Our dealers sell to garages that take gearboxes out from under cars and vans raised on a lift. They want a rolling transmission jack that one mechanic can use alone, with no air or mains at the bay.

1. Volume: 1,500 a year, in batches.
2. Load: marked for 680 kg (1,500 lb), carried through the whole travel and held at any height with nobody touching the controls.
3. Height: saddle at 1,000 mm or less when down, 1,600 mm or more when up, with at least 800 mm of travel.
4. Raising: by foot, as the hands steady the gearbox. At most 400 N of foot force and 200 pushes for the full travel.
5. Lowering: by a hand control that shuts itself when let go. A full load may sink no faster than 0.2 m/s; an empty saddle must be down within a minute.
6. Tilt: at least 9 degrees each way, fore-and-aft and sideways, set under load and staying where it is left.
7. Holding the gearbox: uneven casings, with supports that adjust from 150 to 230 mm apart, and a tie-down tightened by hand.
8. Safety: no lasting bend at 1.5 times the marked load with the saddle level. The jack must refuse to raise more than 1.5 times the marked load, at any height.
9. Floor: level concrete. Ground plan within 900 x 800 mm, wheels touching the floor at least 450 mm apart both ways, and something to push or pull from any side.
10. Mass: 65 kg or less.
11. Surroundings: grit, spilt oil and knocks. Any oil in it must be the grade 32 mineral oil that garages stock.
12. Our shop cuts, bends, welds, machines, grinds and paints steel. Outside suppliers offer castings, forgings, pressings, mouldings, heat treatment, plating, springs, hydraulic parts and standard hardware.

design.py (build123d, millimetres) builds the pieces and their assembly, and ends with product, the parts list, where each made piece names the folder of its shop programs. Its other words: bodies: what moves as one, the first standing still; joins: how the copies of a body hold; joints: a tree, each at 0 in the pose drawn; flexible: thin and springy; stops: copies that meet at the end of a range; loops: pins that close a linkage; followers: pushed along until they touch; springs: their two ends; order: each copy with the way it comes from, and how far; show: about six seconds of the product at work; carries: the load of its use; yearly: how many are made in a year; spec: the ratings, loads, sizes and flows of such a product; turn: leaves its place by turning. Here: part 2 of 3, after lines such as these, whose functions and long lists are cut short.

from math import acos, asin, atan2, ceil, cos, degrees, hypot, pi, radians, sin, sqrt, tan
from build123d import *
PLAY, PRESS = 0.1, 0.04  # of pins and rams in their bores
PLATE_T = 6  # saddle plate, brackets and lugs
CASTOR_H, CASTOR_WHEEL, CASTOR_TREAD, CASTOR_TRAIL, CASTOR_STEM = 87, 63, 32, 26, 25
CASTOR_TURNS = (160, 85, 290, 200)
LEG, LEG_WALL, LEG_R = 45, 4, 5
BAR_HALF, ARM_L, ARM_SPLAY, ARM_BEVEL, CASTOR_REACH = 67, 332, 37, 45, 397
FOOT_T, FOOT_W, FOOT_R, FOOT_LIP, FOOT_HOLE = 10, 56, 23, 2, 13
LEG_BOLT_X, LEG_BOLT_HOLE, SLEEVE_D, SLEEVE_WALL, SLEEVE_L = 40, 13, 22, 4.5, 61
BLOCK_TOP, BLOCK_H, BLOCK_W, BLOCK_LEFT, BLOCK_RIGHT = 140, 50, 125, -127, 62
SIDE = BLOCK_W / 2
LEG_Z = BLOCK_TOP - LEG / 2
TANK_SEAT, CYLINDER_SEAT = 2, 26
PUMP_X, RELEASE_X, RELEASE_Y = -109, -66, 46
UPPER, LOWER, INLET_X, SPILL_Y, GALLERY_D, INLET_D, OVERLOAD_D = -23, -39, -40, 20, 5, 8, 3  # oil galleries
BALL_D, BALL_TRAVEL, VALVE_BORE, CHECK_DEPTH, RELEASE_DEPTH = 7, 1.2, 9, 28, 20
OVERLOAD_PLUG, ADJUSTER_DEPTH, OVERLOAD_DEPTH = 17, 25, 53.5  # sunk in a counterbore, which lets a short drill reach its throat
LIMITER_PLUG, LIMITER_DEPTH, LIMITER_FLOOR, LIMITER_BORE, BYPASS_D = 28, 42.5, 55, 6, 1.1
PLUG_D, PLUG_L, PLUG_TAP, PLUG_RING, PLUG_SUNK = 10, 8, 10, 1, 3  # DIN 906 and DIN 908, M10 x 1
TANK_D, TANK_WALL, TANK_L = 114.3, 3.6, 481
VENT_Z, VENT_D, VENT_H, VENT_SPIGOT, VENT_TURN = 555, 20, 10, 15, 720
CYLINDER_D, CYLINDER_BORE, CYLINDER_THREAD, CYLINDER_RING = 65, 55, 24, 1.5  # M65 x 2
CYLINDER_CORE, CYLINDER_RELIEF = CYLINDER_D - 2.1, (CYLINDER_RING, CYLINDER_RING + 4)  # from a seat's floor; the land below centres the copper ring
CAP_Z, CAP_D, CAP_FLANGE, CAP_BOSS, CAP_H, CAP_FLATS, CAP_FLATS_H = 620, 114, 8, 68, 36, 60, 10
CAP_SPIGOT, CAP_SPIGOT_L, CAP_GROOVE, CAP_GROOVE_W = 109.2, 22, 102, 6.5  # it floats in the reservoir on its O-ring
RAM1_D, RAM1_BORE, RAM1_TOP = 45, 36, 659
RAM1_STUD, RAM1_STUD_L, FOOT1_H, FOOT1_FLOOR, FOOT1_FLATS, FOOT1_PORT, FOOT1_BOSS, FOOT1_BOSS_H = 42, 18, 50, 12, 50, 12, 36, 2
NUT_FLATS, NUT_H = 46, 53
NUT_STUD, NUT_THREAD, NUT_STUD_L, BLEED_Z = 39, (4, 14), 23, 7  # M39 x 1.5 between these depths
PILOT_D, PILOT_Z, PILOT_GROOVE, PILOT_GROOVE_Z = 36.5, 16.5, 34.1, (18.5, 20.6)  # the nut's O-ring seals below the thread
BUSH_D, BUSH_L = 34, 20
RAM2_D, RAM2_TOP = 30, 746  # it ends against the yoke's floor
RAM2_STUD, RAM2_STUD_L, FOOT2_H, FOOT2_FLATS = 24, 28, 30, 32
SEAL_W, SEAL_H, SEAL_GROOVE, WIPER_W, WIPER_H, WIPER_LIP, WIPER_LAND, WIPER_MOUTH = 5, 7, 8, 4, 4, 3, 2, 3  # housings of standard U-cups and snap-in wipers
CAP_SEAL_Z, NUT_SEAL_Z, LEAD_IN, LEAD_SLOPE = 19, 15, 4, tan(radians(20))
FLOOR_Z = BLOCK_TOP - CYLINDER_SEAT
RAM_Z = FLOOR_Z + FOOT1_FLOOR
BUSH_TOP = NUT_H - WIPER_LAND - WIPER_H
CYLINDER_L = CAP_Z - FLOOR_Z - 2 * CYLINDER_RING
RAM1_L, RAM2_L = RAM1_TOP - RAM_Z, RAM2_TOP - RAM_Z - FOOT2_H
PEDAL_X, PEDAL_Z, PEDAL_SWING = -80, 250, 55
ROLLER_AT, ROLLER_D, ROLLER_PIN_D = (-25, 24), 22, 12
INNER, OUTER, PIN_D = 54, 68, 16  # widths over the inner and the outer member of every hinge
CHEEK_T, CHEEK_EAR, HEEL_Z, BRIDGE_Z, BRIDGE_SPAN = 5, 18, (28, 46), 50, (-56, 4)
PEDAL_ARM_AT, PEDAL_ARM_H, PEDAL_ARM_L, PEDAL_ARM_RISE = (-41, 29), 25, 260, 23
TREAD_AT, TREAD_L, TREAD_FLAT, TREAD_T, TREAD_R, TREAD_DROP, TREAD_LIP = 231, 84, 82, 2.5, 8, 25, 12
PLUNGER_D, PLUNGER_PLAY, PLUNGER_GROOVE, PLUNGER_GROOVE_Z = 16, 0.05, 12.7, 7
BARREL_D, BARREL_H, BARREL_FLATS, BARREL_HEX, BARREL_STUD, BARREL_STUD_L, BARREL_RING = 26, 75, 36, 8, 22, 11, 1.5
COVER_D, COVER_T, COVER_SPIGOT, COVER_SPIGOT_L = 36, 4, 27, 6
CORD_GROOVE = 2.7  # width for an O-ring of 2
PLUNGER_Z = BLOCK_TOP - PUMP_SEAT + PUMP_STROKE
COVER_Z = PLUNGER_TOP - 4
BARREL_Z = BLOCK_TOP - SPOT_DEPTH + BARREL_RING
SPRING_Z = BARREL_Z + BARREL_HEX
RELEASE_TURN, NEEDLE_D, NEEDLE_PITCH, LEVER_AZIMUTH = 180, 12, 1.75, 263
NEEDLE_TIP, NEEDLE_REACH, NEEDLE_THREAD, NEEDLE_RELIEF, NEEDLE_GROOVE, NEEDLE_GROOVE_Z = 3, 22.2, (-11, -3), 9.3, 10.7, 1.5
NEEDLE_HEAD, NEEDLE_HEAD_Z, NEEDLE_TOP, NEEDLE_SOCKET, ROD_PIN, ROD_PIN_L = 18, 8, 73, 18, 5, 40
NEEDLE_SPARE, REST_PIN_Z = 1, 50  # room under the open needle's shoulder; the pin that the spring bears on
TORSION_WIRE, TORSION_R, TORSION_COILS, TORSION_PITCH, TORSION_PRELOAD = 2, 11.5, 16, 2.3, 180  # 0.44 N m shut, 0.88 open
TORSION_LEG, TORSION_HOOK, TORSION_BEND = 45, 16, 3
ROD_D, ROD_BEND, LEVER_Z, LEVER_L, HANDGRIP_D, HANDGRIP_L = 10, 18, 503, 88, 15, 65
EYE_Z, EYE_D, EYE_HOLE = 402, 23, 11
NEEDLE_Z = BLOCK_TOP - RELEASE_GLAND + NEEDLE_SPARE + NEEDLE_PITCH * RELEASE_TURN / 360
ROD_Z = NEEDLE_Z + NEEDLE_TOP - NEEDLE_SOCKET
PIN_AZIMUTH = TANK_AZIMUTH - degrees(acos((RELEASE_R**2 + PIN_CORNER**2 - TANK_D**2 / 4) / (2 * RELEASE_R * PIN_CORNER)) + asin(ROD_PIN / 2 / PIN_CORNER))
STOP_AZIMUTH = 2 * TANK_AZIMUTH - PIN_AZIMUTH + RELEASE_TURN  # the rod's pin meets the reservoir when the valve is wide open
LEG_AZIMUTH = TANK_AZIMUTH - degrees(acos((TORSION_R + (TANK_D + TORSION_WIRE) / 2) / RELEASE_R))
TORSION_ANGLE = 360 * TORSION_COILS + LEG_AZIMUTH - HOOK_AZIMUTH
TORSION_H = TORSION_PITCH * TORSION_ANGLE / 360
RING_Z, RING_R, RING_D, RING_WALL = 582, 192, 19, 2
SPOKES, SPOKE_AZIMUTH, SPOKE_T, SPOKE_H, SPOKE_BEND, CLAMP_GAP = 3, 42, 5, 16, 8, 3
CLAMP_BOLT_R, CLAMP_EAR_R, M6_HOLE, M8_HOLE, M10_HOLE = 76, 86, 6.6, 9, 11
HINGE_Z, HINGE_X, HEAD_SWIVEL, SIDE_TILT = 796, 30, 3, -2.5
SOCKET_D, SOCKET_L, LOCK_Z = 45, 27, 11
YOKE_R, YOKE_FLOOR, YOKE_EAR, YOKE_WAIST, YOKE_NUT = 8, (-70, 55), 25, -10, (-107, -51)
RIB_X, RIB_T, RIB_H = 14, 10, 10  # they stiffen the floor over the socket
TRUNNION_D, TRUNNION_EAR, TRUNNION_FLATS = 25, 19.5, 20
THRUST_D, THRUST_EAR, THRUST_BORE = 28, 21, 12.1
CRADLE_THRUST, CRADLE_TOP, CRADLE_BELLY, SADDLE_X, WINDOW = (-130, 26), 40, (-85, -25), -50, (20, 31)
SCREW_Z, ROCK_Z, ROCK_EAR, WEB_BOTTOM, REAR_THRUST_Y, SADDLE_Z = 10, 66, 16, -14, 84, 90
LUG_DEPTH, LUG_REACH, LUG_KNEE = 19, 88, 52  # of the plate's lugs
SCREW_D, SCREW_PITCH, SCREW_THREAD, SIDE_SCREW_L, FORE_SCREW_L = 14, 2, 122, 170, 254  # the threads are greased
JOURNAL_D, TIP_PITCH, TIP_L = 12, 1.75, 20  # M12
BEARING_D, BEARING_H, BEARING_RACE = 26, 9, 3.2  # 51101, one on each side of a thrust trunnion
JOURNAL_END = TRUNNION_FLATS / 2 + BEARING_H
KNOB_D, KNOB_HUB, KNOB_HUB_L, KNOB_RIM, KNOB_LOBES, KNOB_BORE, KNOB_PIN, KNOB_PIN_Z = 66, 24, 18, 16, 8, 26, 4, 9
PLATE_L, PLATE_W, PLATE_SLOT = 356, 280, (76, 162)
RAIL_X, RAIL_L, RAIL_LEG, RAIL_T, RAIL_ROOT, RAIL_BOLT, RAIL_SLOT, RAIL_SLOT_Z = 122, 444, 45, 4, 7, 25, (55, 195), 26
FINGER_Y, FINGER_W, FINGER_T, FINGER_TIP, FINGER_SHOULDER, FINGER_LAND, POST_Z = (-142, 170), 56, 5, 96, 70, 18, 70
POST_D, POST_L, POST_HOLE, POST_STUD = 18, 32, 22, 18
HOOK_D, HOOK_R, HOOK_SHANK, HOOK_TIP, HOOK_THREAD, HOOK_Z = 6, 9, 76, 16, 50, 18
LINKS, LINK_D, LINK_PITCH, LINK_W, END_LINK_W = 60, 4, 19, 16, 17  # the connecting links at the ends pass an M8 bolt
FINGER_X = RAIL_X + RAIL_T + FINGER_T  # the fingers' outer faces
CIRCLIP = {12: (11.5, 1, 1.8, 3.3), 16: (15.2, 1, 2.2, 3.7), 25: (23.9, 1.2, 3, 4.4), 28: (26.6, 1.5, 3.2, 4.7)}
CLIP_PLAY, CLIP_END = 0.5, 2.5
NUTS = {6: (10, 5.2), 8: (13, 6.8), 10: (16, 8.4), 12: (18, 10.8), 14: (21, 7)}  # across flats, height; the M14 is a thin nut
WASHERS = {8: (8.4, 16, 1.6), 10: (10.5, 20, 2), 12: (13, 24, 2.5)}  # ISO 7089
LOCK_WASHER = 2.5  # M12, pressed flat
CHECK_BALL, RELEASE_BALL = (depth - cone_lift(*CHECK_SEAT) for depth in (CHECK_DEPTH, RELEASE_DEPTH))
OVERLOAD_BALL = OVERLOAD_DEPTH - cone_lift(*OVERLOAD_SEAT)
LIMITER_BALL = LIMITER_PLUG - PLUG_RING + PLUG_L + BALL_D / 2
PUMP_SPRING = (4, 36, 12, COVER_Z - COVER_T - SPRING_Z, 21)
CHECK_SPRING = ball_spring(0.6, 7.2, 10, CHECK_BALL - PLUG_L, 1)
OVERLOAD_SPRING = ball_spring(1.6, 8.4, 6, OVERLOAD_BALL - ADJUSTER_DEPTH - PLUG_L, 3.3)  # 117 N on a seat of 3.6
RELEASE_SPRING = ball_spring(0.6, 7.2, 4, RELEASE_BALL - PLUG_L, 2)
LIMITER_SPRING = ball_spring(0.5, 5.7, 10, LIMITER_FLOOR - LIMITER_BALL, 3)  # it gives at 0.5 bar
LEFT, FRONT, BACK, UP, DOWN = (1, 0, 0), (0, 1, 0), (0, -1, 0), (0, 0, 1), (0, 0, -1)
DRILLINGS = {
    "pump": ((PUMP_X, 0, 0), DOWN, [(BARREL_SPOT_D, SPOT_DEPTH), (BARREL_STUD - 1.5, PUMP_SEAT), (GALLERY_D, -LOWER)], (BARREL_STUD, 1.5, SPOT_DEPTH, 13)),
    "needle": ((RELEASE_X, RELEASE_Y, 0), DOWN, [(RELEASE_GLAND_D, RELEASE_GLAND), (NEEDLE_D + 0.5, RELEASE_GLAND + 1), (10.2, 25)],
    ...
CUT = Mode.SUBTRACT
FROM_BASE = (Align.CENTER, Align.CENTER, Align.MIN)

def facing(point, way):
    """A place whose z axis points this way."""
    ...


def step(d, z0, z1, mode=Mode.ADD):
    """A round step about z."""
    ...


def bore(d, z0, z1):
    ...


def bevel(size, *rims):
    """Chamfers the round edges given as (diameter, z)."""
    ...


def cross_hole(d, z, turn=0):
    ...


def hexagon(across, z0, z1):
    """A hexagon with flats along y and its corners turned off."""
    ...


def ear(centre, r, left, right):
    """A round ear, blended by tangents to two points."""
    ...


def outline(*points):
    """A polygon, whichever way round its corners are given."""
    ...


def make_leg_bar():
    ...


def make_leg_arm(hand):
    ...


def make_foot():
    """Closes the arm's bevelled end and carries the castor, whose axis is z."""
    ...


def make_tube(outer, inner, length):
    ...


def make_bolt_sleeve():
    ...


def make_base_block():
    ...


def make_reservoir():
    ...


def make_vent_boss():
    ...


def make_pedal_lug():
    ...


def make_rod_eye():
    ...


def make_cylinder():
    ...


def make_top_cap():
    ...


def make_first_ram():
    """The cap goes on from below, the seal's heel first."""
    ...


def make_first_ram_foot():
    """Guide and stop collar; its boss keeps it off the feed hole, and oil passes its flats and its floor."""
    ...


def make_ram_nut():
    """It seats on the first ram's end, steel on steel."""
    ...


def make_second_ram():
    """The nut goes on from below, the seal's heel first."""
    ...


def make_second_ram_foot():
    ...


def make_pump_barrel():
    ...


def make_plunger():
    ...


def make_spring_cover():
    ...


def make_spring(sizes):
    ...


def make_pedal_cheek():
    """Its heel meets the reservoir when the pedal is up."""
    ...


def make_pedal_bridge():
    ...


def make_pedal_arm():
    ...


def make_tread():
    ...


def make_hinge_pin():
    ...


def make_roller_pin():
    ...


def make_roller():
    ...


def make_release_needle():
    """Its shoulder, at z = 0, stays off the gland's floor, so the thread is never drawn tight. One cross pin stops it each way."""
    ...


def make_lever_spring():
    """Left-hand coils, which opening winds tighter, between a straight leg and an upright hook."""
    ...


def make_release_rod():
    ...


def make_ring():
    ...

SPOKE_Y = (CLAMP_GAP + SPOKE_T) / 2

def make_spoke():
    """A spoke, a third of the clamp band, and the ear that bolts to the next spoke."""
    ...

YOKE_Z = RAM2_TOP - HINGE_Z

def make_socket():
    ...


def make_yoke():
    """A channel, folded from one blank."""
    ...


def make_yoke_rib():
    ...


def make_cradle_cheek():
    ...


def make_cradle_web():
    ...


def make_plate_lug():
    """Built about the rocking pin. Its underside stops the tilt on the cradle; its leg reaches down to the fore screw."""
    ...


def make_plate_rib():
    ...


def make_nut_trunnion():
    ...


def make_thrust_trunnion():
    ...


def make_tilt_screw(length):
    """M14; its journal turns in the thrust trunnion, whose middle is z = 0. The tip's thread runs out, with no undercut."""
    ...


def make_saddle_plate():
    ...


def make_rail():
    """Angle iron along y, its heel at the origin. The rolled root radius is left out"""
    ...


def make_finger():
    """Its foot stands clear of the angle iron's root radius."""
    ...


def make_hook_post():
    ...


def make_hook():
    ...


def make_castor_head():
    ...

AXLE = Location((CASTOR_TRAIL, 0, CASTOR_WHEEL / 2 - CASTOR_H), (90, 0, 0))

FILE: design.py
def make_castor_fork():
    with BuildPart() as fork:
        step(54, -9.2, -5.1)
        bore(16.2, -9.2, -5.1)
        with BuildSketch(*[Plane.XZ.offset(s * (CASTOR_TREAD / 2 + 2.5)) for s in (-1, 1)]):
            ear((CASTOR_TRAIL, AXLE.position.Z), 11, (18, -8), (-18, -8))
        extrude(amount=1.5, both=True)
        with Locations(AXLE):
            Cylinder(5, CASTOR_TREAD + 8)
            with Locations((0, 0, -CASTOR_TREAD / 2 - 5.5), (0, 0, CASTOR_TREAD / 2 + 5.5)):
                Cylinder(7, 3)
    return fork.part


def make_castor_wheel():
    with BuildPart() as wheel:
        with Locations(AXLE):
            Cylinder(CASTOR_WHEEL / 2, CASTOR_TREAD)
            fillet(wheel.edges().filter_by(GeomType.CIRCLE), 3)
            Cylinder(CASTOR_WHEEL / 2 - 7, CASTOR_TREAD, mode=CUT)
            Cylinder(CASTOR_WHEEL / 2 - 7, 10)
            Cylinder(10, CASTOR_TREAD + 1.6)
            Cylinder(5.1, 2 * CASTOR_TREAD, mode=CUT)
    return wheel.part


def make_knob():
    top = KNOB_HUB_L + KNOB_RIM
    with BuildPart() as knob:
        with BuildSketch(Plane.XY.offset(KNOB_HUB_L)) as rim:
            Circle(KNOB_D / 2)
            with PolarLocations(KNOB_D / 2 + 7, KNOB_LOBES):
                Circle(10.5, mode=CUT)
            fillet(rim.vertices(), 6)
        extrude(amount=KNOB_RIM)
        fillet(knob.faces().filter_by(Axis.Z).edges(), 3)
        with Locations((0, 0, top)):
            Cone(KNOB_D / 2 - 14, KNOB_D / 2 - 9, 4, align=(Align.CENTER, Align.CENTER, Align.MAX), mode=CUT)
        step(KNOB_HUB, 0, top - 1)
        bevel(2, (KNOB_HUB, top - 1))
        bore(SCREW_D, 0, KNOB_BORE)
        cross_hole(KNOB_PIN, KNOB_PIN_Z)
    return knob.part


def make_handgrip():
    with BuildPart() as grip:
        step(HANDGRIP_D, -HANDGRIP_L, 5)
        fillet(grip.edges().sort_by(Axis.Z)[-1], HANDGRIP_D / 2 - 2)
        bore(0.96 * ROD_D, -HANDGRIP_L, 0)
    return grip.part


def make_link(width):
    r = (width - LINK_D) / 2
    with BuildPart() as link:
        with BuildLine():
            side = (LINK_PITCH + LINK_D) / 2 - r
            Line((0, r), (side, r))
            ThreePointArc((side, r), (side + r, 0), (side, -r))
            Line((side, -r), (-side, -r))
            ThreePointArc((-side, -r), (-side - r, 0), (-side, r))
            Line((-side, r), (0, r))
        with BuildSketch(Plane.YZ):
            with Locations((r, 0)):
                Circle(LINK_D / 2)
        sweep()
    return link.part.solid()


def make_chain(*runs):
    """Links along runs of (points, normal of the first link, normal of the last); a run starts with the last link of the one before."""
    places = []
    for points, first, last in runs:
        a, b, *middle, c, d = map(Vector, points)
        path = Spline(b, *middle, c, tangents=((b - a).normalized(), (d - c).normalized()), tangent_scalars=(1, 1))
        count = ceil(path.length / LINK_PITCH)
        joints = [a, *(path @ (k / count) for k in range(count + 1)), d]
        ways = [(q - p).normalized() for p, q in zip(joints, joints[1:])]
        normals = [Vector(first)]
        for way in ways[1:]:
            normals.append(way.cross(normals[-1]).normalized())
        twist = (normals[-1].get_signed_angle(Vector(last), ways[-1]) + 90) % 180 - 90
        places += [Location(Plane((p + q) / 2, way, normal)) * Rot(twist * k / (count + 1), 0, 0)
                   for k, (p, q, way, normal) in enumerate(zip(joints, joints[1:], ways, normals))][bool(places):]
    return Part(copies(make_link(LINK_W), places[1:-1]) + copies(make_link(END_LINK_W), (places[0], places[-1])))


CHAIN_X = FINGER_X + NUTS[8][1] + LINK_D / 2
HOOKED_X, HOOKED_Z = FINGER_X + POST_HOLE + 2 * HOOK_R, HOOK_Z + 8
STOW_Z = -PLATE_T - WASHERS[8][2] - NUTS[8][1] - LINK_D / 2


def make_left_chain():
    """From the far finger, where its spare length hangs in a bight, over the near hook."""
    near, far = FINGER_Y
    anchor = [(-CHAIN_X, far, POST_Z + 4), (-CHAIN_X, far, POST_Z + 4 - LINK_PITCH)]
    bight = [(-158, 164, 28), (-176, 160, 8), (-174, 158, -40), (-152, 151, -180), (-147, 158, -216), (-146, 176, -227), (-147, 194, -216), (-152, 201, -180),
             (-174, 195, -40), (-176, 194, 10), (-156, 198, 52), (-146, 184, 82), (-146, 156, 81)]
    along = [(-152, 118, 44), (-168, 50, 16), (-170, -40, 14), (-HOOKED_X, -100, 20)]
    hooked = [(-HOOKED_X, near + s * LINK_PITCH / 2, HOOKED_Z) for s in (1, -1)]
    tail = [(-177, -170, 14), (-177, -175, -12), (-172, -175, -30), (-167, -175, -48)]
    return make_chain(([*anchor, *bight, *along, *hooked], (1, 0, 0), UP), ([*hooked, *tail], UP, (0, 1, 0)))


def make_right_chain():
    """From the near finger in a loop to the far hook; its end is stowed on the rail's bolt."""
    (near, far), x = FINGER_Y, RAIL_X + RAIL_BOLT
    anchor = [(CHAIN_X, near, POST_Z + 4), (CHAIN_X, near, POST_Z + 4 - LINK_PITCH)]
    loop = [(157, -146, 28), (178, -152, 8), (182, -151, -20), (176, -118, -105), (163, -50, -180), (151, 10, -200), (151, 80, -160), (172, 143, -50), (178, 152, 0)]
    hooked = [(HOOKED_X, far + s * LINK_PITCH / 2, HOOKED_Z) for s in (-1, 1)]
    bight = [(178, 190, 0), (180, 182, -70), (184, 148, -149), (180, 96, -151), (166, 62, -80), (150, 38, -30)]
    stowed = [(x, LINK_PITCH - 4, STOW_Z), (x, -4, STOW_Z)]
    return make_chain(([*anchor, *loop, *hooked], (1, 0, 0), UP), ([*hooked, *bight, *stowed], UP, UP))


def make_rod_seal(rod):
    """A U-cup as fitted, heel at z = 0, lips down."""
    r, out = (rod - PLAY) / 2 - 0.5, rod / 2 + SEAL_W + 0.5
    with BuildPart() as seal:
        with BuildSketch(Plane.XZ):
            outline((r + 0.7, 0), (out - 0.7, 0), (out, 1 - SEAL_H), (out - 1.5, -SEAL_H), ((r + out) / 2, -SEAL_H / 2), (r + 1.5, -SEAL_H), (r, 1 - SEAL_H))
        revolve(axis=Axis.Z)
    return seal.part


def make_wiper(rod):
    r, out = (rod - PLAY) / 2 - 0.2, rod / 2 + WIPER_W + 0.2
    with BuildPart() as wiper:
        with BuildSketch(Plane.XZ):
            outline((r + 1.5, -WIPER_H), (out, -WIPER_H), (out, 0), (r + WIPER_MOUTH, 0), (r + 1, WIPER_LIP), (r, WIPER_LIP), (r, WIPER_LIP - 1))
        revolve(axis=Axis.Z)
    return wiper.part


def make_bearing_housing_washer():
    with BuildPart() as washer:
        step(BEARING_D, 0, BEARING_RACE)
        step(BEARING_D - 1.5, BEARING_RACE, BEARING_H - BEARING_RACE)
        bore(JOURNAL_D + 1, 0, BEARING_H)
    return washer.part


def make_oring(inner, cord):
    with BuildPart() as ring:
        Torus((inner + cord) / 2, cord / 2)
    return ring.part


def make_strainer():
    with BuildPart() as strainer:
        step(INLET_D + 2 * PRESS, -8, 14)
        bore(INLET_D - 1.2, -8, 13)
        for z in (3, 9):
            cross_hole(4, z)  # mesh
    return strainer.part


def make_circlip(shaft):
    root, t, width, lug = CIRCLIP[shaft]
    with BuildPart() as clip:
        with BuildSketch():
            Circle(root / 2 + 0.85 * width)
            Rectangle(3 * lug, root, align=(Align.CENTER, Align.MAX))
            Circle(root / 2 + lug, mode=Mode.INTERSECT)
            Circle(root / 2, mode=CUT)
            Rectangle(lug, root, align=(Align.CENTER, Align.MAX), mode=CUT)
        extrude(amount=t)
    return clip.part


def make_spring_pin(d, length):
    with BuildPart() as pin:
        step(d, -length / 2, length / 2)
        bore(0.6 * d, -length / 2, length / 2)
    return pin.part


def make_socket_screw(d, length, key, head=0, head_h=0):
    with BuildPart() as screw:
        step(d, -length, 0)
        if head:
            step(head, 0, head_h)
            bevel(head_h / 10, (head, head_h))
        with BuildSketch(Plane.XY.offset(head_h)):
            RegularPolygon(key / 2, 6, major_radius=False)
        extrude(amount=-0.45 * d, mode=CUT)
    return screw.part

def make_breather():
    """Tight on its ring it is shut; two turns out, its side hole lets the air in."""
    with BuildPart() as plug:
        step(PLUG_D, -PLUG_L, 0)
        step(14, 0, 3)
        hexagon(10, 3, 9)
        bore(3, -PLUG_L, -0.5)
        cross_hole(2, -PLUG_RING - 1)
    return plug.part


def make_bolt(d, length):
    with BuildPart() as bolt:
        hexagon(NUTS[d][0], 0, 0.65 * d)
        step(d, -length, 0)
        bevel(0.6, (d, -length))
    return bolt.part


def make_nut(d, collar=0):
    across, h = NUTS[d]
    with BuildPart() as nut:
        hexagon(across, 0, h)
        if collar:
            step(across - 1, h, h + collar)
        bore(d, 0, h + collar)
    return nut.part


def make_dome_nut():
    across, h = NUTS[12][0], 9.6
    with BuildPart() as nut:
        hexagon(across, 0, h)
        step(across - 1, h, 15.5)
        with Locations((0, 0, 15.5)):
            Sphere((across - 1) / 2)
        bore(12, 0, 14.4)
    return nut.part


def make_wing_nut(d):
    with BuildPart() as nut:
        Cone(d, 0.8 * d, 1.3 * d, align=FROM_BASE)
        with BuildSketch(Plane.XZ):
            ear((1.8 * d, 1.9 * d), 0.7 * d, (0.6 * d, 1.2 * d), (0.8 * d, 0.3 * d))
            mirror(about=Plane.YZ)
        extrude(amount=0.2 * d, both=True)
        bore(d, 0, 3 * d)
    return nut.part


def make_washer(d):
    inner, outer, t = WASHERS[d]
    return make_tube(outer, inner, t)


def make_ball():
    with BuildPart() as ball:
        Sphere(BALL_D / 2)
    return ball.part

# ---- Places

def at(x, y, z):
    """A place in the jack's own frame, in which the pedal points along -x and the fore knob along -y."""
    return Rot(0, 0, 90) * Pos(x, y, z)


ALONG_Y, ALONG_X = Rot(90, 0, 0), Location(Plane.YZ)  # stand a flat piece up, its z along -y or +x
FLIP = Rot(180, 0, 0)
BLOCK = at(0, 0, BLOCK_TOP)
BARS = [at(0, 0, LEG_Z) * Rot(0, 0, turn) * Pos(0, -SIDE - LEG / 2, 0) for turn in (0, 180)]
ARMS = [bar * Pos(s * BAR_HALF, 0, 0) * Rot(0, 0, 90 - s * (90 + ARM_SPLAY)) for bar in BARS for s in (1, -1)]
FEET = [arm * Pos(CASTOR_REACH, 0, CASTOR_H - LEG_Z) for arm in ARMS]
CASTORS = [Pos(foot.position) * Rot(0, 0, turn) for foot, turn in zip(FEET, CASTOR_TURNS)]
SLEEVES = [bar * Pos(s * LEG_BOLT_X, LEG / 2 - LEG_WALL, 0) * ALONG_Y for bar in BARS for s in (-1, 1)]
TILTS, VALVES = ("side", "fore"), ("suction", "delivery", "overload", "release ball", "limiter")
PORT = {name: BLOCK * facing(mouth, way) for name, (mouth, way, _, _) in DRILLINGS.items()}
PLUGS = [PORT[name] * Pos(0, 0, DRILLINGS[name][3][2]) * FLIP for name in (*VALVES, "pressure", "spill", "return", "link")]  # where each thread begins, facing out
BALLS = [PORT[name] * Pos(0, 0, depth) * FLIP for name, depth in zip(VALVES, (CHECK_BALL, CHECK_BALL, OVERLOAD_BALL, RELEASE_BALL, LIMITER_BALL))]
SPRING_SEATS = [*(PORT[name] * Pos(0, 0, PLUG_L + ADJUSTER_DEPTH * (name == "overload")) for name in VALVES[:4]), PORT["limiter"] * Pos(0, 0, LIMITER_FLOOR) * FLIP]
VENT = at(0, TANK_D / 2, VENT_Z) * Rot(-90, 0, 0)
NUT = at(0, 0, RAM1_TOP)
BLEED = NUT * Pos(0, NUT_FLATS / 2, BLEED_Z) * Rot(-90, 0, 0)
EYE = at(RELEASE_X, RELEASE_Y, EYE_Z) * Rot(0, 0, degrees(atan2(RELEASE_Y, RELEASE_X)))
PEDAL = at(PEDAL_X, 0, PEDAL_Z)
ROLLER = PEDAL * Pos(ROLLER_AT[0], 0, ROLLER_AT[1]) * ALONG_Y
PEDAL_ARMS = PEDAL * Pos(PEDAL_ARM_AT[0], 0, PEDAL_ARM_AT[1]) * Rot(0, PEDAL_ARM_RISE, 0) * Rot(0, 0, 180)
LEVER, NEEDLE, TORSION = (at(RELEASE_X, RELEASE_Y, z) * Rot(0, 0, turn) for z, turn in (
    (ROD_Z, LEVER_AZIMUTH), (NEEDLE_Z, PIN_AZIMUTH + 90), (BLOCK_TOP + TORSION_WIRE / 2, LEG_AZIMUTH)))
ROD_PINS = [NEEDLE * Rot(0, 0, turn) * Pos(0, (NEEDLE_HEAD - ROD_PIN_L) / 2, z) * ALONG_Y
            for turn, z in ((STOP_AZIMUTH - PIN_AZIMUTH, NEEDLE_TOP - NEEDLE_SOCKET / 2), (0, REST_PIN_Z))]
BANDS = [at(0, 0, RING_Z) * Rot(0, 0, SPOKE_AZIMUTH + k * 360 / SPOKES) for k in range(SPOKES)]
CLAMPS = [band * Pos(CLAMP_BOLT_R, -SPOKE_Y - SPOKE_T / 2, 0) * ALONG_Y for band in BANDS]
YOKE = at(0, 0, HINGE_Z) * Rot(0, 0, HEAD_SWIVEL)
CRADLE = YOKE * Pos(HINGE_X, 0, 0) * Rot(0, SIDE_TILT, 0)
ROCKER = CRADLE * Pos(SADDLE_X, 0, ROCK_Z)
SADDLE = CRADLE * Pos(SADDLE_X, 0, SADDLE_Z)


def side_screw_reach(tilt):
    """From the yoke's nut to the cradle's thrust trunnion."""
    return Vector(CRADLE_THRUST[0], 0, CRADLE_THRUST[1]).rotate(Axis.Y, tilt) + Vector(HINGE_X - YOKE_NUT[0], 0, -YOKE_NUT[1])


def fore_screw_reach(tilt):
    return Vector(0, REAR_THRUST_Y, SCREW_Z - ROCK_Z).rotate(Axis.X, tilt) + Vector(0, 0, ROCK_Z - SCREW_Z)


REACH = side_screw_reach(SIDE_TILT)
NUT_AT = [YOKE * Pos(YOKE_NUT[0], 0, YOKE_NUT[1]) * Rot(0, degrees(atan2(REACH.X, REACH.Z)), 0),
          CRADLE * Pos(SADDLE_X, 0, SCREW_Z) * Rot(-90, 0, 0) * Rot(0, 0, 90)]
SCREW_AT = [nut * Pos(0, 0, reach) for nut, reach in zip(NUT_AT, (REACH.length, REAR_THRUST_Y))]
BEARINGS = [screw * side * Pos(0, 0, TRUNNION_FLATS / 2) for screw in SCREW_AT for side in (FLIP, Location())]
KNOB_AT = [screw * Pos(0, 0, KNOB_BORE - length) * FLIP for screw, length in zip(SCREW_AT, (SIDE_SCREW_L, FORE_SCREW_L))]
HINGES = [PEDAL * ALONG_Y, CRADLE * ALONG_Y, ROCKER * ALONG_X]
RAILS = [SADDLE, SADDLE * Rot(0, 0, 180)]
# each finger's frame has x outward; right near, right far, left far, left near
FINGERS = [rail * Pos(FINGER_X, s * y, 0) for rail, s in zip(RAILS, (1, -1)) for y in FINGER_Y[::s]]
ANCHORS, POSTS = [[FINGERS[k] * Pos(0, 0, POST_Z) * ALONG_X for k in pair] for pair in ((0, 2), (1, 3))]
FINGER_BOLTS = [finger * Pos(0, 0, RAIL_SLOT_Z) * ALONG_X for finger in FINGERS]
RAIL_BOLTS = [rail * Pos(RAIL_X + RAIL_BOLT, 0, 0) for rail in RAILS]


def up(z):
    return Pos(0, 0, z)


def under(z):
    """Upside down, z below."""
    return Pos(0, 0, -z) * FLIP


def clip_places(pins, span):
    return [pin * side * up(span / 2 + CLIP_PLAY) for pin in pins for side in (Location(), FLIP)]


def copies(piece, places):
    return [place * piece for place in places]


if __name__ == "__main__":
    assembly = Compound(children=[
        BLOCK * make_base_block(),  # Base block-1
        at(0, 0, BLOCK_TOP - TANK_SEAT) * make_reservoir(),  # Reservoir-1
        VENT * make_vent_boss(),  # Vent boss-1
        *copies(make_pedal_lug(), [PEDAL * Pos(0, s * (OUTER - PLATE_T) / 2, 0) * ALONG_Y for s in (-1, 1)]),  # Pedal lug
        EYE * make_rod_eye(),  # Rod eye-1
        *copies(make_ball(), BALLS),  # Valve ball
        *copies(make_spring(CHECK_SPRING), SPRING_SEATS[:2]),  # Check spring
        SPRING_SEATS[2] * make_spring(OVERLOAD_SPRING),  # Overload spring-1
        SPRING_SEATS[3] * make_spring(RELEASE_SPRING),  # Release spring-1
        SPRING_SEATS[4] * make_spring(LIMITER_SPRING),  # Limiter spring-1
        PORT["overload"] * up(ADJUSTER_DEPTH) * FLIP * make_socket_screw(PLUG_D, PLUG_L, 5),  # Overload adjuster-1
        *copies(make_tube(14, 10.2, PLUG_RING), [*PLUGS[:6], VENT * up(VENT_H)]),  # Plug ring
        *copies(make_socket_screw(PLUG_D, PLUG_L, 5, 14, 3), [p * up(PLUG_RING) for p in PLUGS[:6]]),  # Screw plug
        VENT * up(VENT_H + PLUG_RING) * make_breather(),  # Breather plug-1
        *copies(make_socket_screw(PLUG_D, PLUG_L, 5), PLUGS[6:]),  # Gallery plug
        at(INLET_X, SPILL_Y, BLOCK_TOP - TANK_SEAT) * make_strainer(),  # Strainer-1
        *copies(make_tube(CYLINDER_D - 3, CYLINDER_BORE + 1, CYLINDER_RING), [up(FLOOR_Z), up(CAP_Z - CYLINDER_RING)]),  # Cylinder ring
        at(0, 0, FLOOR_Z + CYLINDER_RING) * make_cylinder(),  # Cylinder-1
        at(0, 0, CAP_Z) * make_top_cap(),  # Top cap-1
        at(0, 0, CAP_Z - CAP_SPIGOT_L / 2) * make_oring(101, 5),  # Cap O-ring-1
        at(0, 0, CAP_Z + CAP_SEAL_Z + SEAL_GROOVE) * make_rod_seal(RAM1_D),  # First ram seal-1
        at(0, 0, CAP_Z + CAP_H - WIPER_LAND) * make_wiper(RAM1_D),  # First ram wiper-1
        at(0, 0, FLOOR_Z) * make_first_ram_foot(),  # First ram foot-1
        at(0, 0, RAM_Z) * make_first_ram(),  # First ram-1
        NUT * make_ram_nut(),  # Ram nut-1
        NUT * up(-sum(PILOT_GROOVE_Z) / 2) * make_oring(34, 1.5),  # Ram nut ring-1
        NUT * up(NUT_SEAL_Z + SEAL_GROOVE) * make_rod_seal(RAM2_D),  # Second ram seal-1
        NUT * up(BUSH_TOP - BUSH_L) * make_tube(BUSH_D, RAM2_D, BUSH_L),  # Guide bush-1
        NUT * up(NUT_H - WIPER_LAND) * make_wiper(RAM2_D),  # Second ram wiper-1
        BLEED * make_tube(10, 6.2, 1),  # Bleed ring-1
        BLEED * up(1) * make_socket_screw(6, 8, 5, 10, 6),  # Bleed screw-1
        at(0, 0, RAM_Z) * make_second_ram_foot(),  # Second ram foot-1
        at(0, 0, RAM_Z + FOOT2_H) * make_second_ram(),  # Second ram-1
        at(PUMP_X, 0, BARREL_Z - BARREL_RING) * make_tube(27, BARREL_STUD + 0.2, BARREL_RING),  # Barrel ring-1
        at(PUMP_X, 0, BARREL_Z) * Rot(0, 0, 90) * make_pump_barrel(),  # Pump barrel-1
        at(PUMP_X, 0, SPRING_Z) * make_spring(PUMP_SPRING),  # Pump spring-1
        at(PUMP_X, 0, PLUNGER_Z) * make_plunger(),  # Plunger-1
        at(PUMP_X, 0, PLUNGER_Z + PLUNGER_GROOVE_Z + CORD_GROOVE / 2) * make_oring(12.5, 2),  # Plunger O-ring-1
        at(PUMP_X, 0, COVER_Z) * make_spring_cover(),  # Spring cover-1
        *copies(make_pedal_cheek(), [PEDAL * Pos(0, s * (INNER - CHEEK_T) / 2, 0) * ALONG_Y for s in (-1, 1)]),  # Pedal cheek
        PEDAL * Pos(sum(BRIDGE_SPAN) / 2, 0, BRIDGE_Z) * make_pedal_bridge(),  # Pedal bridge-1
        *copies(make_pedal_arm(), [PEDAL_ARMS * side * Pos(0, INNER / 2 - CHEEK_T - PLATE_T / 2, 0) for side in (Location(), FLIP)]),  # Pedal arm
        PEDAL_ARMS * Pos(TREAD_AT, 0, PEDAL_ARM_H / 2) * make_tread(),  # Tread-1
        ROLLER * make_roller(),  # Roller-1
        ROLLER * make_roller_pin(),  # Roller pin-1
        *copies(make_circlip(ROLLER_PIN_D), clip_places([ROLLER], INNER)),  # Roller circlip
        *copies(make_hinge_pin(), HINGES),  # Hinge pin
        *copies(make_circlip(PIN_D), [*clip_places(HINGES, OUTER), at(PUMP_X, 0, COVER_Z)]),  # Pin circlip
        NEEDLE * make_release_needle(),  # Release needle-1
        NEEDLE * up(NEEDLE_GROOVE_Z + CORD_GROOVE / 2) * make_oring(10.5, 2),  # Needle O-ring-1
        TORSION * make_lever_spring(),  # Lever spring-1
        LEVER * make_release_rod(),  # Release rod-1
        *copies(make_spring_pin(ROD_PIN, ROD_PIN_L), ROD_PINS),  # Rod pin
        LEVER * Pos(LEVER_L, 0, LEVER_Z - ROD_Z) * ALONG_X * make_handgrip(),  # Lever grip-1
        *copies(make_leg_bar(), BARS),  # Leg bar
        *copies(make_leg_arm(-1), ARMS[0::2]),  # Right leg arm
        *copies(make_leg_arm(1), ARMS[1::2]),  # Left leg arm
        *copies(make_foot(), FEET),  # Foot
        *copies(make_bolt_sleeve(), SLEEVES),  # Bolt sleeve
        *copies(make_tube(18, 12.2, LOCK_WASHER), [s * up(SLEEVE_L) for s in SLEEVES]),  # Lock washer
        *copies(make_socket_screw(12, 90, 10, 18, 12), [s * up(SLEEVE_L + LOCK_WASHER) for s in SLEEVES]),  # Leg bolt
        *copies(make_castor_head(), CASTORS),  # Castor head
        *copies(make_castor_fork(), CASTORS),  # Castor fork
        *copies(make_castor_wheel(), CASTORS),  # Castor wheel
        *copies(make_tube(21.1, 12.2, LOCK_WASHER), [c * up(FOOT_T) for c in CASTORS]),  # Castor washer
        *copies(make_dome_nut(), [c * up(FOOT_T + LOCK_WASHER) for c in CASTORS]),  # Castor nut
        at(0, 0, RING_Z) * make_ring(),  # Ring-1
        *copies(make_spoke(), BANDS),  # Spoke
        *copies(make_bolt(6, 20), CLAMPS),  # Clamp bolt
        *copies(make_nut(6), [c * under(2 * SPOKE_Y + SPOKE_T) for c in CLAMPS]),  # Clamp nut
        YOKE * up(YOKE_Z - SOCKET_L) * make_socket(),  # Socket-1

        YOKE * facing((0, (RAM2_D - PLAY) / 2 + 12, YOKE_Z - SOCKET_L + LOCK_Z), (0, 1, 0)) * make_bolt(8, 12),  # Lock screw-1
        YOKE * make_yoke(),  # Yoke-1
        *copies(make_yoke_rib(), [YOKE * Pos(s * RIB_X, 0, YOKE_Z + PLATE_T) * ALONG_X for s in (-1, 1)]),  # Yoke rib
        *copies(make_cradle_cheek(), [CRADLE * Pos(0, s * (INNER - PLATE_T) / 2, 0) * ALONG_Y for s in (-1, 1)]),  # Cradle cheek
        *copies(make_cradle_web(), [CRADLE * Pos(SADDLE_X + s * (OUTER - PLATE_T) / 2, 0, 0) * ALONG_X for s in (-1, 1)]),  # Cradle web
        *copies(make_plate_lug(), [ROCKER * Pos(s * (INNER - PLATE_T) / 2, 0, 0) * ALONG_X for s in (-1, 1)]),  # Plate lug
        *copies(make_plate_rib(), [SADDLE * Pos(0, s * (LUG_REACH + PLATE_T / 2), -PLATE_T) * ALONG_Y for s in (-1, 1)]),  # Plate rib
        SADDLE * make_saddle_plate(),  # Saddle plate-1
        *copies(make_nut_trunnion(), [n * ALONG_Y for n in NUT_AT]),  # Nut trunnion
        *copies(make_thrust_trunnion(), [s * ALONG_Y for s in SCREW_AT]),  # Thrust trunnion
        *copies(make_circlip(TRUNNION_D), clip_places([n * ALONG_Y for n in NUT_AT], OUTER)),  # Trunnion circlip

        *copies(make_circlip(THRUST_D), clip_places([s * ALONG_Y for s in SCREW_AT], INNER)),  # Thrust circlip
        SCREW_AT[0] * make_tilt_screw(SIDE_SCREW_L),  # Side screw-1
        SCREW_AT[1] * make_tilt_screw(FORE_SCREW_L),  # Fore screw-1
        *copies(make_bearing_housing_washer(), BEARINGS),  # Bearing housing washer
        *copies(make_tube(BEARING_D - 0.2, JOURNAL_D, BEARING_RACE), [b * up(BEARING_H - BEARING_RACE) for b in BEARINGS]),  # Bearing shaft washer
        *copies(make_nut(SCREW_D), [s * under(JOURNAL_END) for s in SCREW_AT]),  # Collar nut
        *copies(make_washer(JOURNAL_D), [s * up(JOURNAL_END) for s in SCREW_AT]),  # Thrust washer
        *copies(make_nut(JOURNAL_D, 3.6), [s * up(JOURNAL_END + WASHERS[JOURNAL_D][2]) for s in SCREW_AT]),  # Thrust nut
        *copies(make_knob(), KNOB_AT),  # Knob
        *copies(make_spring_pin(KNOB_PIN, KNOB_HUB), [k * up(KNOB_PIN_Z) * ALONG_Y for k in KNOB_AT]),  # Knob pin
        *copies(make_rail(), [rail * Pos(RAIL_X, 0, 0) for rail in RAILS]),  # Rail
        RAIL_BOLTS[0] * up(RAIL_T) * make_bolt(8, 35),  # Stowing bolt-1
        RAIL_BOLTS[1] * up(RAIL_T) * make_bolt(8, 20),  # Rail bolt-1
        *copies(make_finger(), [f * Pos(-FINGER_T / 2, 0, 0) * Rot(0, 0, 180 * (k % 2 == 0)) * ALONG_X for k, f in enumerate(FINGERS)]),  # Finger
        *copies(make_bolt(10, 25), FINGER_BOLTS),  # Finger bolt
        *copies(make_washer(10), [b * under(FINGER_T + RAIL_T) for b in FINGER_BOLTS]),  # Finger washer
        *copies(make_nut(10), [b * under(FINGER_T + RAIL_T + WASHERS[10][2]) for b in FINGER_BOLTS]),  # Finger nut
        *copies(make_bolt(8, 30), [a * up(NUTS[8][1] + LINK_D) for a in ANCHORS]),  # Chain bolt
        *copies(make_washer(8), [*(b * under(PLATE_T) for b in RAIL_BOLTS), *(a * under(FINGER_T) for a in ANCHORS)]),  # Washer
        *copies(make_nut(8), [*(b * under(PLATE_T + WASHERS[8][2]) for b in RAIL_BOLTS), *(a * under(FINGER_T + WASHERS[8][2]) for a in ANCHORS), *ANCHORS]),  # Nut
        *copies(make_hook_post(), POSTS),  # Hook post
        *copies(make_wing_nut(8), [*(p * under(FINGER_T) for p in POSTS), RAIL_BOLTS[0] * under(LINK_D / 2 - STOW_Z)]),  # Wing nut
        *copies(make_hook(), [f * Pos(POST_HOLE, 0, HOOK_Z) for f in FINGERS[1::2]]),  # Hook
        *copies(make_wing_nut(6), [f * Pos(POST_HOLE, 0, POST_Z + POST_D / 2) * Rot(0, 0, 90) for f in FINGERS[1::2]]),  # Hook nut
        SADDLE * make_right_chain(),  # Right chain-1
        SADDLE * make_left_chain(),  # Left chain-1
    ])


# ---- The product

MILD, STRONG, FREE_CUTTING, SHAFT = "mild steel S235", "structural steel S355", "free-cutting steel 11SMnPb30", "steel C45"
ALLOY = "alloy steel 42CrMo4"  # the bar is bought quenched and tempered to 30 HRC
RED, BLACK, ZINC, BARE = "#c8301c paint", "black paint", "zinc steel", "steel"


def thread(male, d, pitch, z0, z1):
    return {"male": male, "d": d, "pitch": pitch, "from": [0, 0, z0], "to": [0, 0, z1]}


def made(material, finish, *names, threads={}):
    return {n: {"folder": n.lower().replace(" ", "_"), "material": material, "finish": finish, **({"threads": threads[n]} if n in threads else {})} for n in names}


def unit(name, material, finish, *threads):
    return {"bought": name, "material": material, "finish": finish, **({"threads": list(threads)} if threads else {})}


def n(piece, *numbers):
    return [f"{piece}-{k}" for k in numbers or (1,)]


def point(place):
    return list(place.position)


def way(place):
    return list(place.z_axis.direction)


def put(names, side=None, travel=60, **more):
    """A step of assembly; the side is a vector, or a place whose z axis points to it."""
    names = [names] if isinstance(names, str) else names
    return {"put": names, **({"from": way(side) if isinstance(side, Location) else list(side), "travel": travel} if side else {}), **more}


def group(name, steps, side=None, travel=60):
    return [{"group": name, "steps": steps}, put("@" + name, side, travel)]


def hinge(name, on, place, **more):
    return {"name": name, "type": "hinge", "on": on, "moves": name, "at": point(place), "axis": way(place), **more}


def slide(name, on, place, travel, **more):
    return {"name": name, "type": "slide", "on": on, "moves": name, "at": point(place), "axis": way(place), "range": travel, **more}


THREADS = {
    "Base block": [thread(False, CYLINDER_D, 2, CYLINDER_RELIEF[1] - CYLINDER_SEAT, -TANK_SEAT)] + [
        {"male": False, "d": tap[0], "pitch": tap[1], "from": list(Vector(mouth) + Vector(into) * tap[2]), "to": list(Vector(mouth) + Vector(into) * tap[3])}
        for mouth, into, _, tap in DRILLINGS.values() if tap],
    "Cylinder": [thread(True, CYLINDER_D, 2, 0, CYLINDER_THREAD), thread(True, CYLINDER_D, 2, CYLINDER_L - CYLINDER_THREAD, CYLINDER_L)],
    "Top cap": [thread(False, CYLINDER_D, 2, -CAP_SPIGOT_L, -CYLINDER_RELIEF[1])],
    "First ram": [thread(True, RAM1_STUD, 1.5, 0, RAM1_STUD_L - 3), thread(False, NUT_STUD, 1.5, RAM1_L - NUT_THREAD[1], RAM1_L - NUT_THREAD[0])],
    "First ram foot": [thread(False, RAM1_STUD, 1.5, FOOT1_FLOOR + 3, FOOT1_FLOOR + RAM1_STUD_L)],
    "Ram nut": [thread(True, NUT_STUD, 1.5, -NUT_THREAD[1], -NUT_THREAD[0] + 1)],
    "Second ram": [thread(True, RAM2_STUD, 1.5, -RAM2_STUD_L, -3)],
    "Second ram foot": [thread(False, RAM2_STUD, 1.5, 0, FOOT2_H)],
    "Pump barrel": [thread(True, BARREL_STUD, 1.5, -BARREL_STUD_L, -3)],
    "Hook post": [thread(True, 8, 1.25, -POST_STUD, -2.5)],
    "Release needle": [thread(True, NEEDLE_D, NEEDLE_PITCH, *NEEDLE_THREAD)],
    "Nut trunnion": [{"male": False, "d": SCREW_D, "pitch": SCREW_PITCH, "from": [0, -TRUNNION_FLATS / 2, 0], "to": [0, TRUNNION_FLATS / 2, 0]}],
    **{name: [thread(True, SCREW_D, SCREW_PITCH, -SCREW_THREAD, -JOURNAL_END), thread(True, JOURNAL_D, TIP_PITCH, JOURNAL_END, JOURNAL_END + TIP_L)]
       for name in ("Side screw", "Fore screw")},
}
CASTOR = "swivel castor 63 x 32, cast iron wheel, M12 x 25 stem, 350 kg"
CHAIN = f"link chain {LINK_D} x {LINK_PITCH} x {LINK_W} with two connecting links, 100 kg, zinc-plated, {LINKS} links"
BEARING = f"thrust ball bearing DIN 711, {JOURNAL_D} x {BEARING_D} x {BEARING_H}, 16.6 kN static"
BEARING_PARTS = ("Bearing housing washer", "Bearing shaft washer")
PLUG_THREAD = thread(True, PLUG_D, 1, 0, -PLUG_L)
DN, REAR, PEDAL_SIDE = DOWN, VENT, PORT["suction"] * FLIP
VALVE_SPRINGS = (("Check spring-1", CHECK_SPRING), ("Check spring-2", CHECK_SPRING), ("Overload spring-1", OVERLOAD_SPRING),
                 ("Release spring-1", RELEASE_SPRING), ("Limiter spring-1", LIMITER_SPRING))
SPRING_HOOK = TORSION * Rot(0, 0, -TORSION_ANGLE) * Pos(TORSION_R, -TORSION_BEND, TORSION_H + TORSION_HOOK)
# The cradle's belly comes down on the yoke's bend, and the plate's lugs on the cradle's cheeks
BELLY_DROP = sqrt(YOKE_R**2 - (YOKE_R + PLATE_T - (OUTER - INNER) / 2) ** 2) - YOKE_Z - PLATE_T - YOKE_R
SIDE_STOP = degrees(atan2(-CRADLE_BELLY[1], -CRADLE_BELLY[0]) - asin(BELLY_DROP / hypot(*CRADLE_BELLY)))
FORE_STOP = degrees(atan2(ROCK_Z - CRADLE_TOP, INNER / 2) - asin(LUG_DEPTH / hypot(ROCK_Z - CRADLE_TOP, INNER / 2)))
SIDE_TURNS = [int((reach - REACH.length) * 360 / SCREW_PITCH) for reach in (side_screw_reach(SIDE_STOP).length, SCREW_THREAD - TRUNNION_FLATS / 2 - SCREW_PITCH)]
FORE_TURNS = [int((fore_screw_reach(s * FORE_STOP).length - REAR_THRUST_Y) * 360 / SCREW_PITCH) for s in (-1, 1)]
RAIL_BODIES, RAIL_BOLT_NAMES = ("right rail", "left rail"), ("Stowing bolt-1", "Rail bolt-1")
RAIL_TRAVEL = [end - s * 4 - RAIL_X - RAIL_BOLT for s, end in zip((-1, 1), PLATE_SLOT)]
PUMP_TOP = at(PUMP_X, 0, COVER_Z - COVER_T)
TANK_PORT, RAM_PORT = point(PORT["inlet"] * up(15)), point(up(FLOOR_Z + FOOT1_FLOOR / 2))


def pinned(pin, place, clip, first):
    """A pin slid in along its axis, and its two circlips."""
    return [put(pin, place, 100), put(n(clip, first), place, 10), put(n(clip, first + 1), place * FLIP, 10)]


def leg_steps(k):
    """One leg weldment with its castors."""
    bar, ends = BARS[k - 1], (2 * k - 1, 2 * k)
    steps = [put(n("Leg bar", k)), put(n("Bolt sleeve", *ends), bar * ALONG_Y, 80)]
    for e, arm in zip(ends, ("Right leg arm", "Left leg arm")):
        steps += [put(n(arm, k), ARMS[e - 1] * ALONG_X), put(n("Foot", e), ARMS[e - 1] * ALONG_X)]
    for e in ends:
        steps += [put(n("Castor head", e) + n("Castor fork", e) + n("Castor wheel", e), DN), put(n("Castor washer", e), UP), put(n("Castor nut", e), UP)]
    return [*group(f"legs {k}", steps, bar * ALONG_Y), put(n("Lock washer", *ends), bar * ALONG_Y), put(n("Leg bolt", *ends), bar * ALONG_Y, 110)]


def bearing(k):
    return [f"{part}-{k}" for part in BEARING_PARTS]


def screw_steps(k, name, tilted):
    """A tilt screw goes through its nut and takes its collar and one bearing; what it tilts goes on its journal; then the other bearing, nut and knob."""
    at = SCREW_AT[k - 1]
    return [put(name, at * FLIP, 160), put(n("Collar nut", k), at, 70), put(bearing(2 * k - 1), at, 65), *tilted,
            put(bearing(2 * k), at, 30), put(n("Thrust washer", k), at, 21), put(n("Thrust nut", k), at, 19),
            put(n("Knob", k), at * FLIP, 30), put(n("Knob pin", k), KNOB_AT[k - 1] * ALONG_Y, 30)]


def rail_copies(k):
    """A rail with its fingers, its chain's anchor and its tensioner."""
    return [*(f"{piece}-{k}" for piece in ("Rail", "Chain bolt", "Hook post", "Wing nut", "Hook", "Hook nut")), *n("Washer", k, k + 2), *n("Nut", k, k + 2, k + 4),
            *(copy for piece in ("Finger", "Finger bolt", "Finger washer", "Finger nut") for copy in n(piece, 2 * k - 1, 2 * k))]


def finger_steps(k):
    out, back, j = FINGER_BOLTS[k - 1], FINGER_BOLTS[k - 1] * FLIP, (k + 1) // 2
    steps = [put(n("Finger", k), out), put(n("Finger bolt", k), out), put(n("Finger washer", k), back), put(n("Finger nut", k), back)]
    if k % 2:
        return steps + [put(n("Nut", 4 + j), out), put(n("Chain bolt", j), out), put(n("Washer", 2 + j), back), put(n("Nut", 2 + j), back)]
    post = [put(n("Hook post", j)), put(n("Hook", j), SADDLE * FLIP), put(n("Hook nut", j), SADDLE)]
    return steps + group(f"tensioner {j}", post, out) + [put(n("Wing nut", j), back)]


product = {
    "name": "Two-stage hydraulic transmission jack, 680 kg",
    "yearly": 1500,
    "pieces": {
        **made(MILD, RED, "Base block", "Reservoir", "Vent boss", "Pedal lug", "Rod eye", threads=THREADS),
        **made(FREE_CUTTING, RED, "Pump barrel", threads=THREADS),
        **made(STRONG, BARE, "Cylinder", "First ram foot", "Second ram foot", threads=THREADS),
        **made(SHAFT, "chrome", "First ram", threads=THREADS),
        **made(ALLOY, "chrome", "Second ram", threads=THREADS),
        **made(ALLOY, ZINC, "Nut trunnion", threads=THREADS),
        **made(SHAFT, BARE, "Plunger", "Roller"),
        **made(SHAFT, ZINC, "Ram nut", "Hinge pin", "Roller pin", "Side screw", "Fore screw", "Thrust trunnion", "Release needle", threads=THREADS),
        **made(FREE_CUTTING, ZINC, "Top cap", "Spring cover", "Hook post", threads=THREADS),
        **made("bolt steel 23MnB4", ZINC, "Hook"),
        **made("spring steel", ZINC, "Pump spring", "Lever spring"),
        **made("spring steel", BARE, "Check spring", "Overload spring", "Release spring", "Limiter spring"),
        **made(STRONG, BLACK, "Leg bar", "Right leg arm", "Left leg arm", "Bolt sleeve", "Foot",
               "Socket", "Yoke rib", "Cradle cheek", "Cradle web", "Plate lug", "Plate rib", "Saddle plate", "Rail"),
        **made(STRONG, BLACK, "Yoke"),  # the cold-forming grade S355MC
        **made(MILD, BLACK, "Pedal cheek", "Pedal bridge", "Pedal arm", "Release rod", "Ring", "Spoke", "Finger"),
        **made("steel DC01", BLACK, "Tread"),
        "Valve ball": {"bought": f"BALL {BALL_D}"},
        "Overload adjuster": unit("socket set screw M10x1 x 8", "steel", "blackened steel", PLUG_THREAD),
        "Screw plug": unit("screw plug DIN908 M10x1, steel, hexagon socket 5", "steel", ZINC, PLUG_THREAD),
        "Breather plug": unit("vent screw M10x1 with side hole, steel, hexagon head 10", "steel", ZINC, PLUG_THREAD),
        "Gallery plug": unit("taper screw plug DIN906 M10x1, steel, hexagon socket 5", "steel", "blackened steel", PLUG_THREAD),
        **{name: unit(f"flat sealing ring DIN 7603 {size}, copper", "copper, annealed", "copper") for name, size in (
            ("Plug ring", "10 x 14 x 1"), ("Bleed ring", "6 x 10 x 1"), ("Barrel ring", "22 x 27 x 1.5"))},
        "Cylinder ring": unit("flat sealing ring 56 x 62 x 1.5, copper", "copper, annealed", "copper"),
        "Strainer": unit("push-in oil strainer 8 x 22, brass mesh", "brass", "brass"),
        **{name: {"bought": "ORING " + size, "material": "rubber NBR"} for name, size in (
            ("Cap O-ring", "101x5"), ("Ram nut ring", "34x1.5"), ("Plunger O-ring", "12.5x2"), ("Needle O-ring", "10.5x2"))},
        "First ram seal": unit("U-ring 45 x 55 x 7, nitrile, 160 bar", "rubber NBR", "black rubber"),
        "Second ram seal": unit("U-ring 30 x 40 x 7, nitrile, 160 bar", "rubber NBR", "black rubber"),
        "First ram wiper": unit("rod wiper 45 x 53 x 4/7, nitrile", "rubber NBR", "black rubber"),
        "Second ram wiper": unit("rod wiper 30 x 38 x 4/7, nitrile", "rubber NBR", "black rubber"),
        "Guide bush": unit(f"wrapped composite bush {RAM2_D} x {BUSH_D} x {BUSH_L}", "mild steel strip with sintered bronze and PTFE lining", "tin-plated steel"),
        **{name: unit(BEARING, "bearing steel 100Cr6", "ground steel") for name in BEARING_PARTS},

        **{name: {**unit(f"shaft circlip DIN 471 {d} x {CIRCLIP[d][1]}, groove {CIRCLIP[d][0]} x {CIRCLIP[d][1] + 0.1:.1f}", "spring steel", "blackened steel"), "flexible": True}
           for name, d in (("Roller circlip", ROLLER_PIN_D), ("Pin circlip", PIN_D), ("Trunnion circlip", TRUNNION_D), ("Thrust circlip", THRUST_D))},
        "Rod pin": unit(f"slotted spring pin ISO 8752 {ROD_PIN} x {ROD_PIN_L}", "spring steel", "blackened steel"),
        "Knob pin": unit("slotted spring pin ISO 8752 4 x 24", "spring steel", "blackened steel"),
        "Lever grip": unit("push-on lever grip 10 x 70", "rubber NBR", "black rubber"),
        "Knob": unit("lobed hand knob 66, plain bore 14, cross hole 4", "PA6-GF30", "black plastic"),
        "Lock washer": unit("spring lock washer M12, DIN 7980, square section, 12.2 x 18 x 2.5", "spring steel", "blackened steel"),
        "Castor washer": unit("spring lock washer M12, DIN 127 B, 12.2 x 21.1 x 2.5", "spring steel", ZINC),
        "Leg bolt": {"bought": "ISO4762 M12x90", "finish": "blackened steel"},  # class 12.9
        "Castor head": unit(CASTOR, "steel", ZINC, thread(True, 12, 1.75, 0, CASTOR_STEM)),
        "Castor fork": unit(CASTOR, "steel", ZINC),
        "Castor wheel": unit(CASTOR, "cast iron", "blackened steel"),
        **{name: {"bought": size, "finish": ZINC} for name, size in (
            ("Bleed screw", "ISO4762 M6x8"), ("Castor nut", "DIN1587 M12"), ("Clamp bolt", "ISO4017 M6x20"), ("Clamp nut", "ISO4032 M6"),
            ("Lock screw", "ISO4017 M8x12"), ("Collar nut", "ISO4035 M14"), ("Thrust washer", "ISO7089 M12"), ("Thrust nut", "ISO7040 M12"),
            ("Stowing bolt", "ISO4017 M8x35"), ("Rail bolt", "ISO4017 M8x20"),
            ("Finger bolt", "ISO4017 M10x25"), ("Finger washer", "ISO7089 M10"), ("Finger nut", "ISO4032 M10"), ("Chain bolt", "ISO4017 M8x30"),
            ("Washer", "ISO7089 M8"), ("Nut", "ISO4032 M8"), ("Wing nut", "DIN315 M8"), ("Hook nut", "DIN315 M6"))},
        "Right chain": unit(CHAIN, "mild steel", ZINC),
        "Left chain": unit(CHAIN, "mild steel", ZINC),
    },
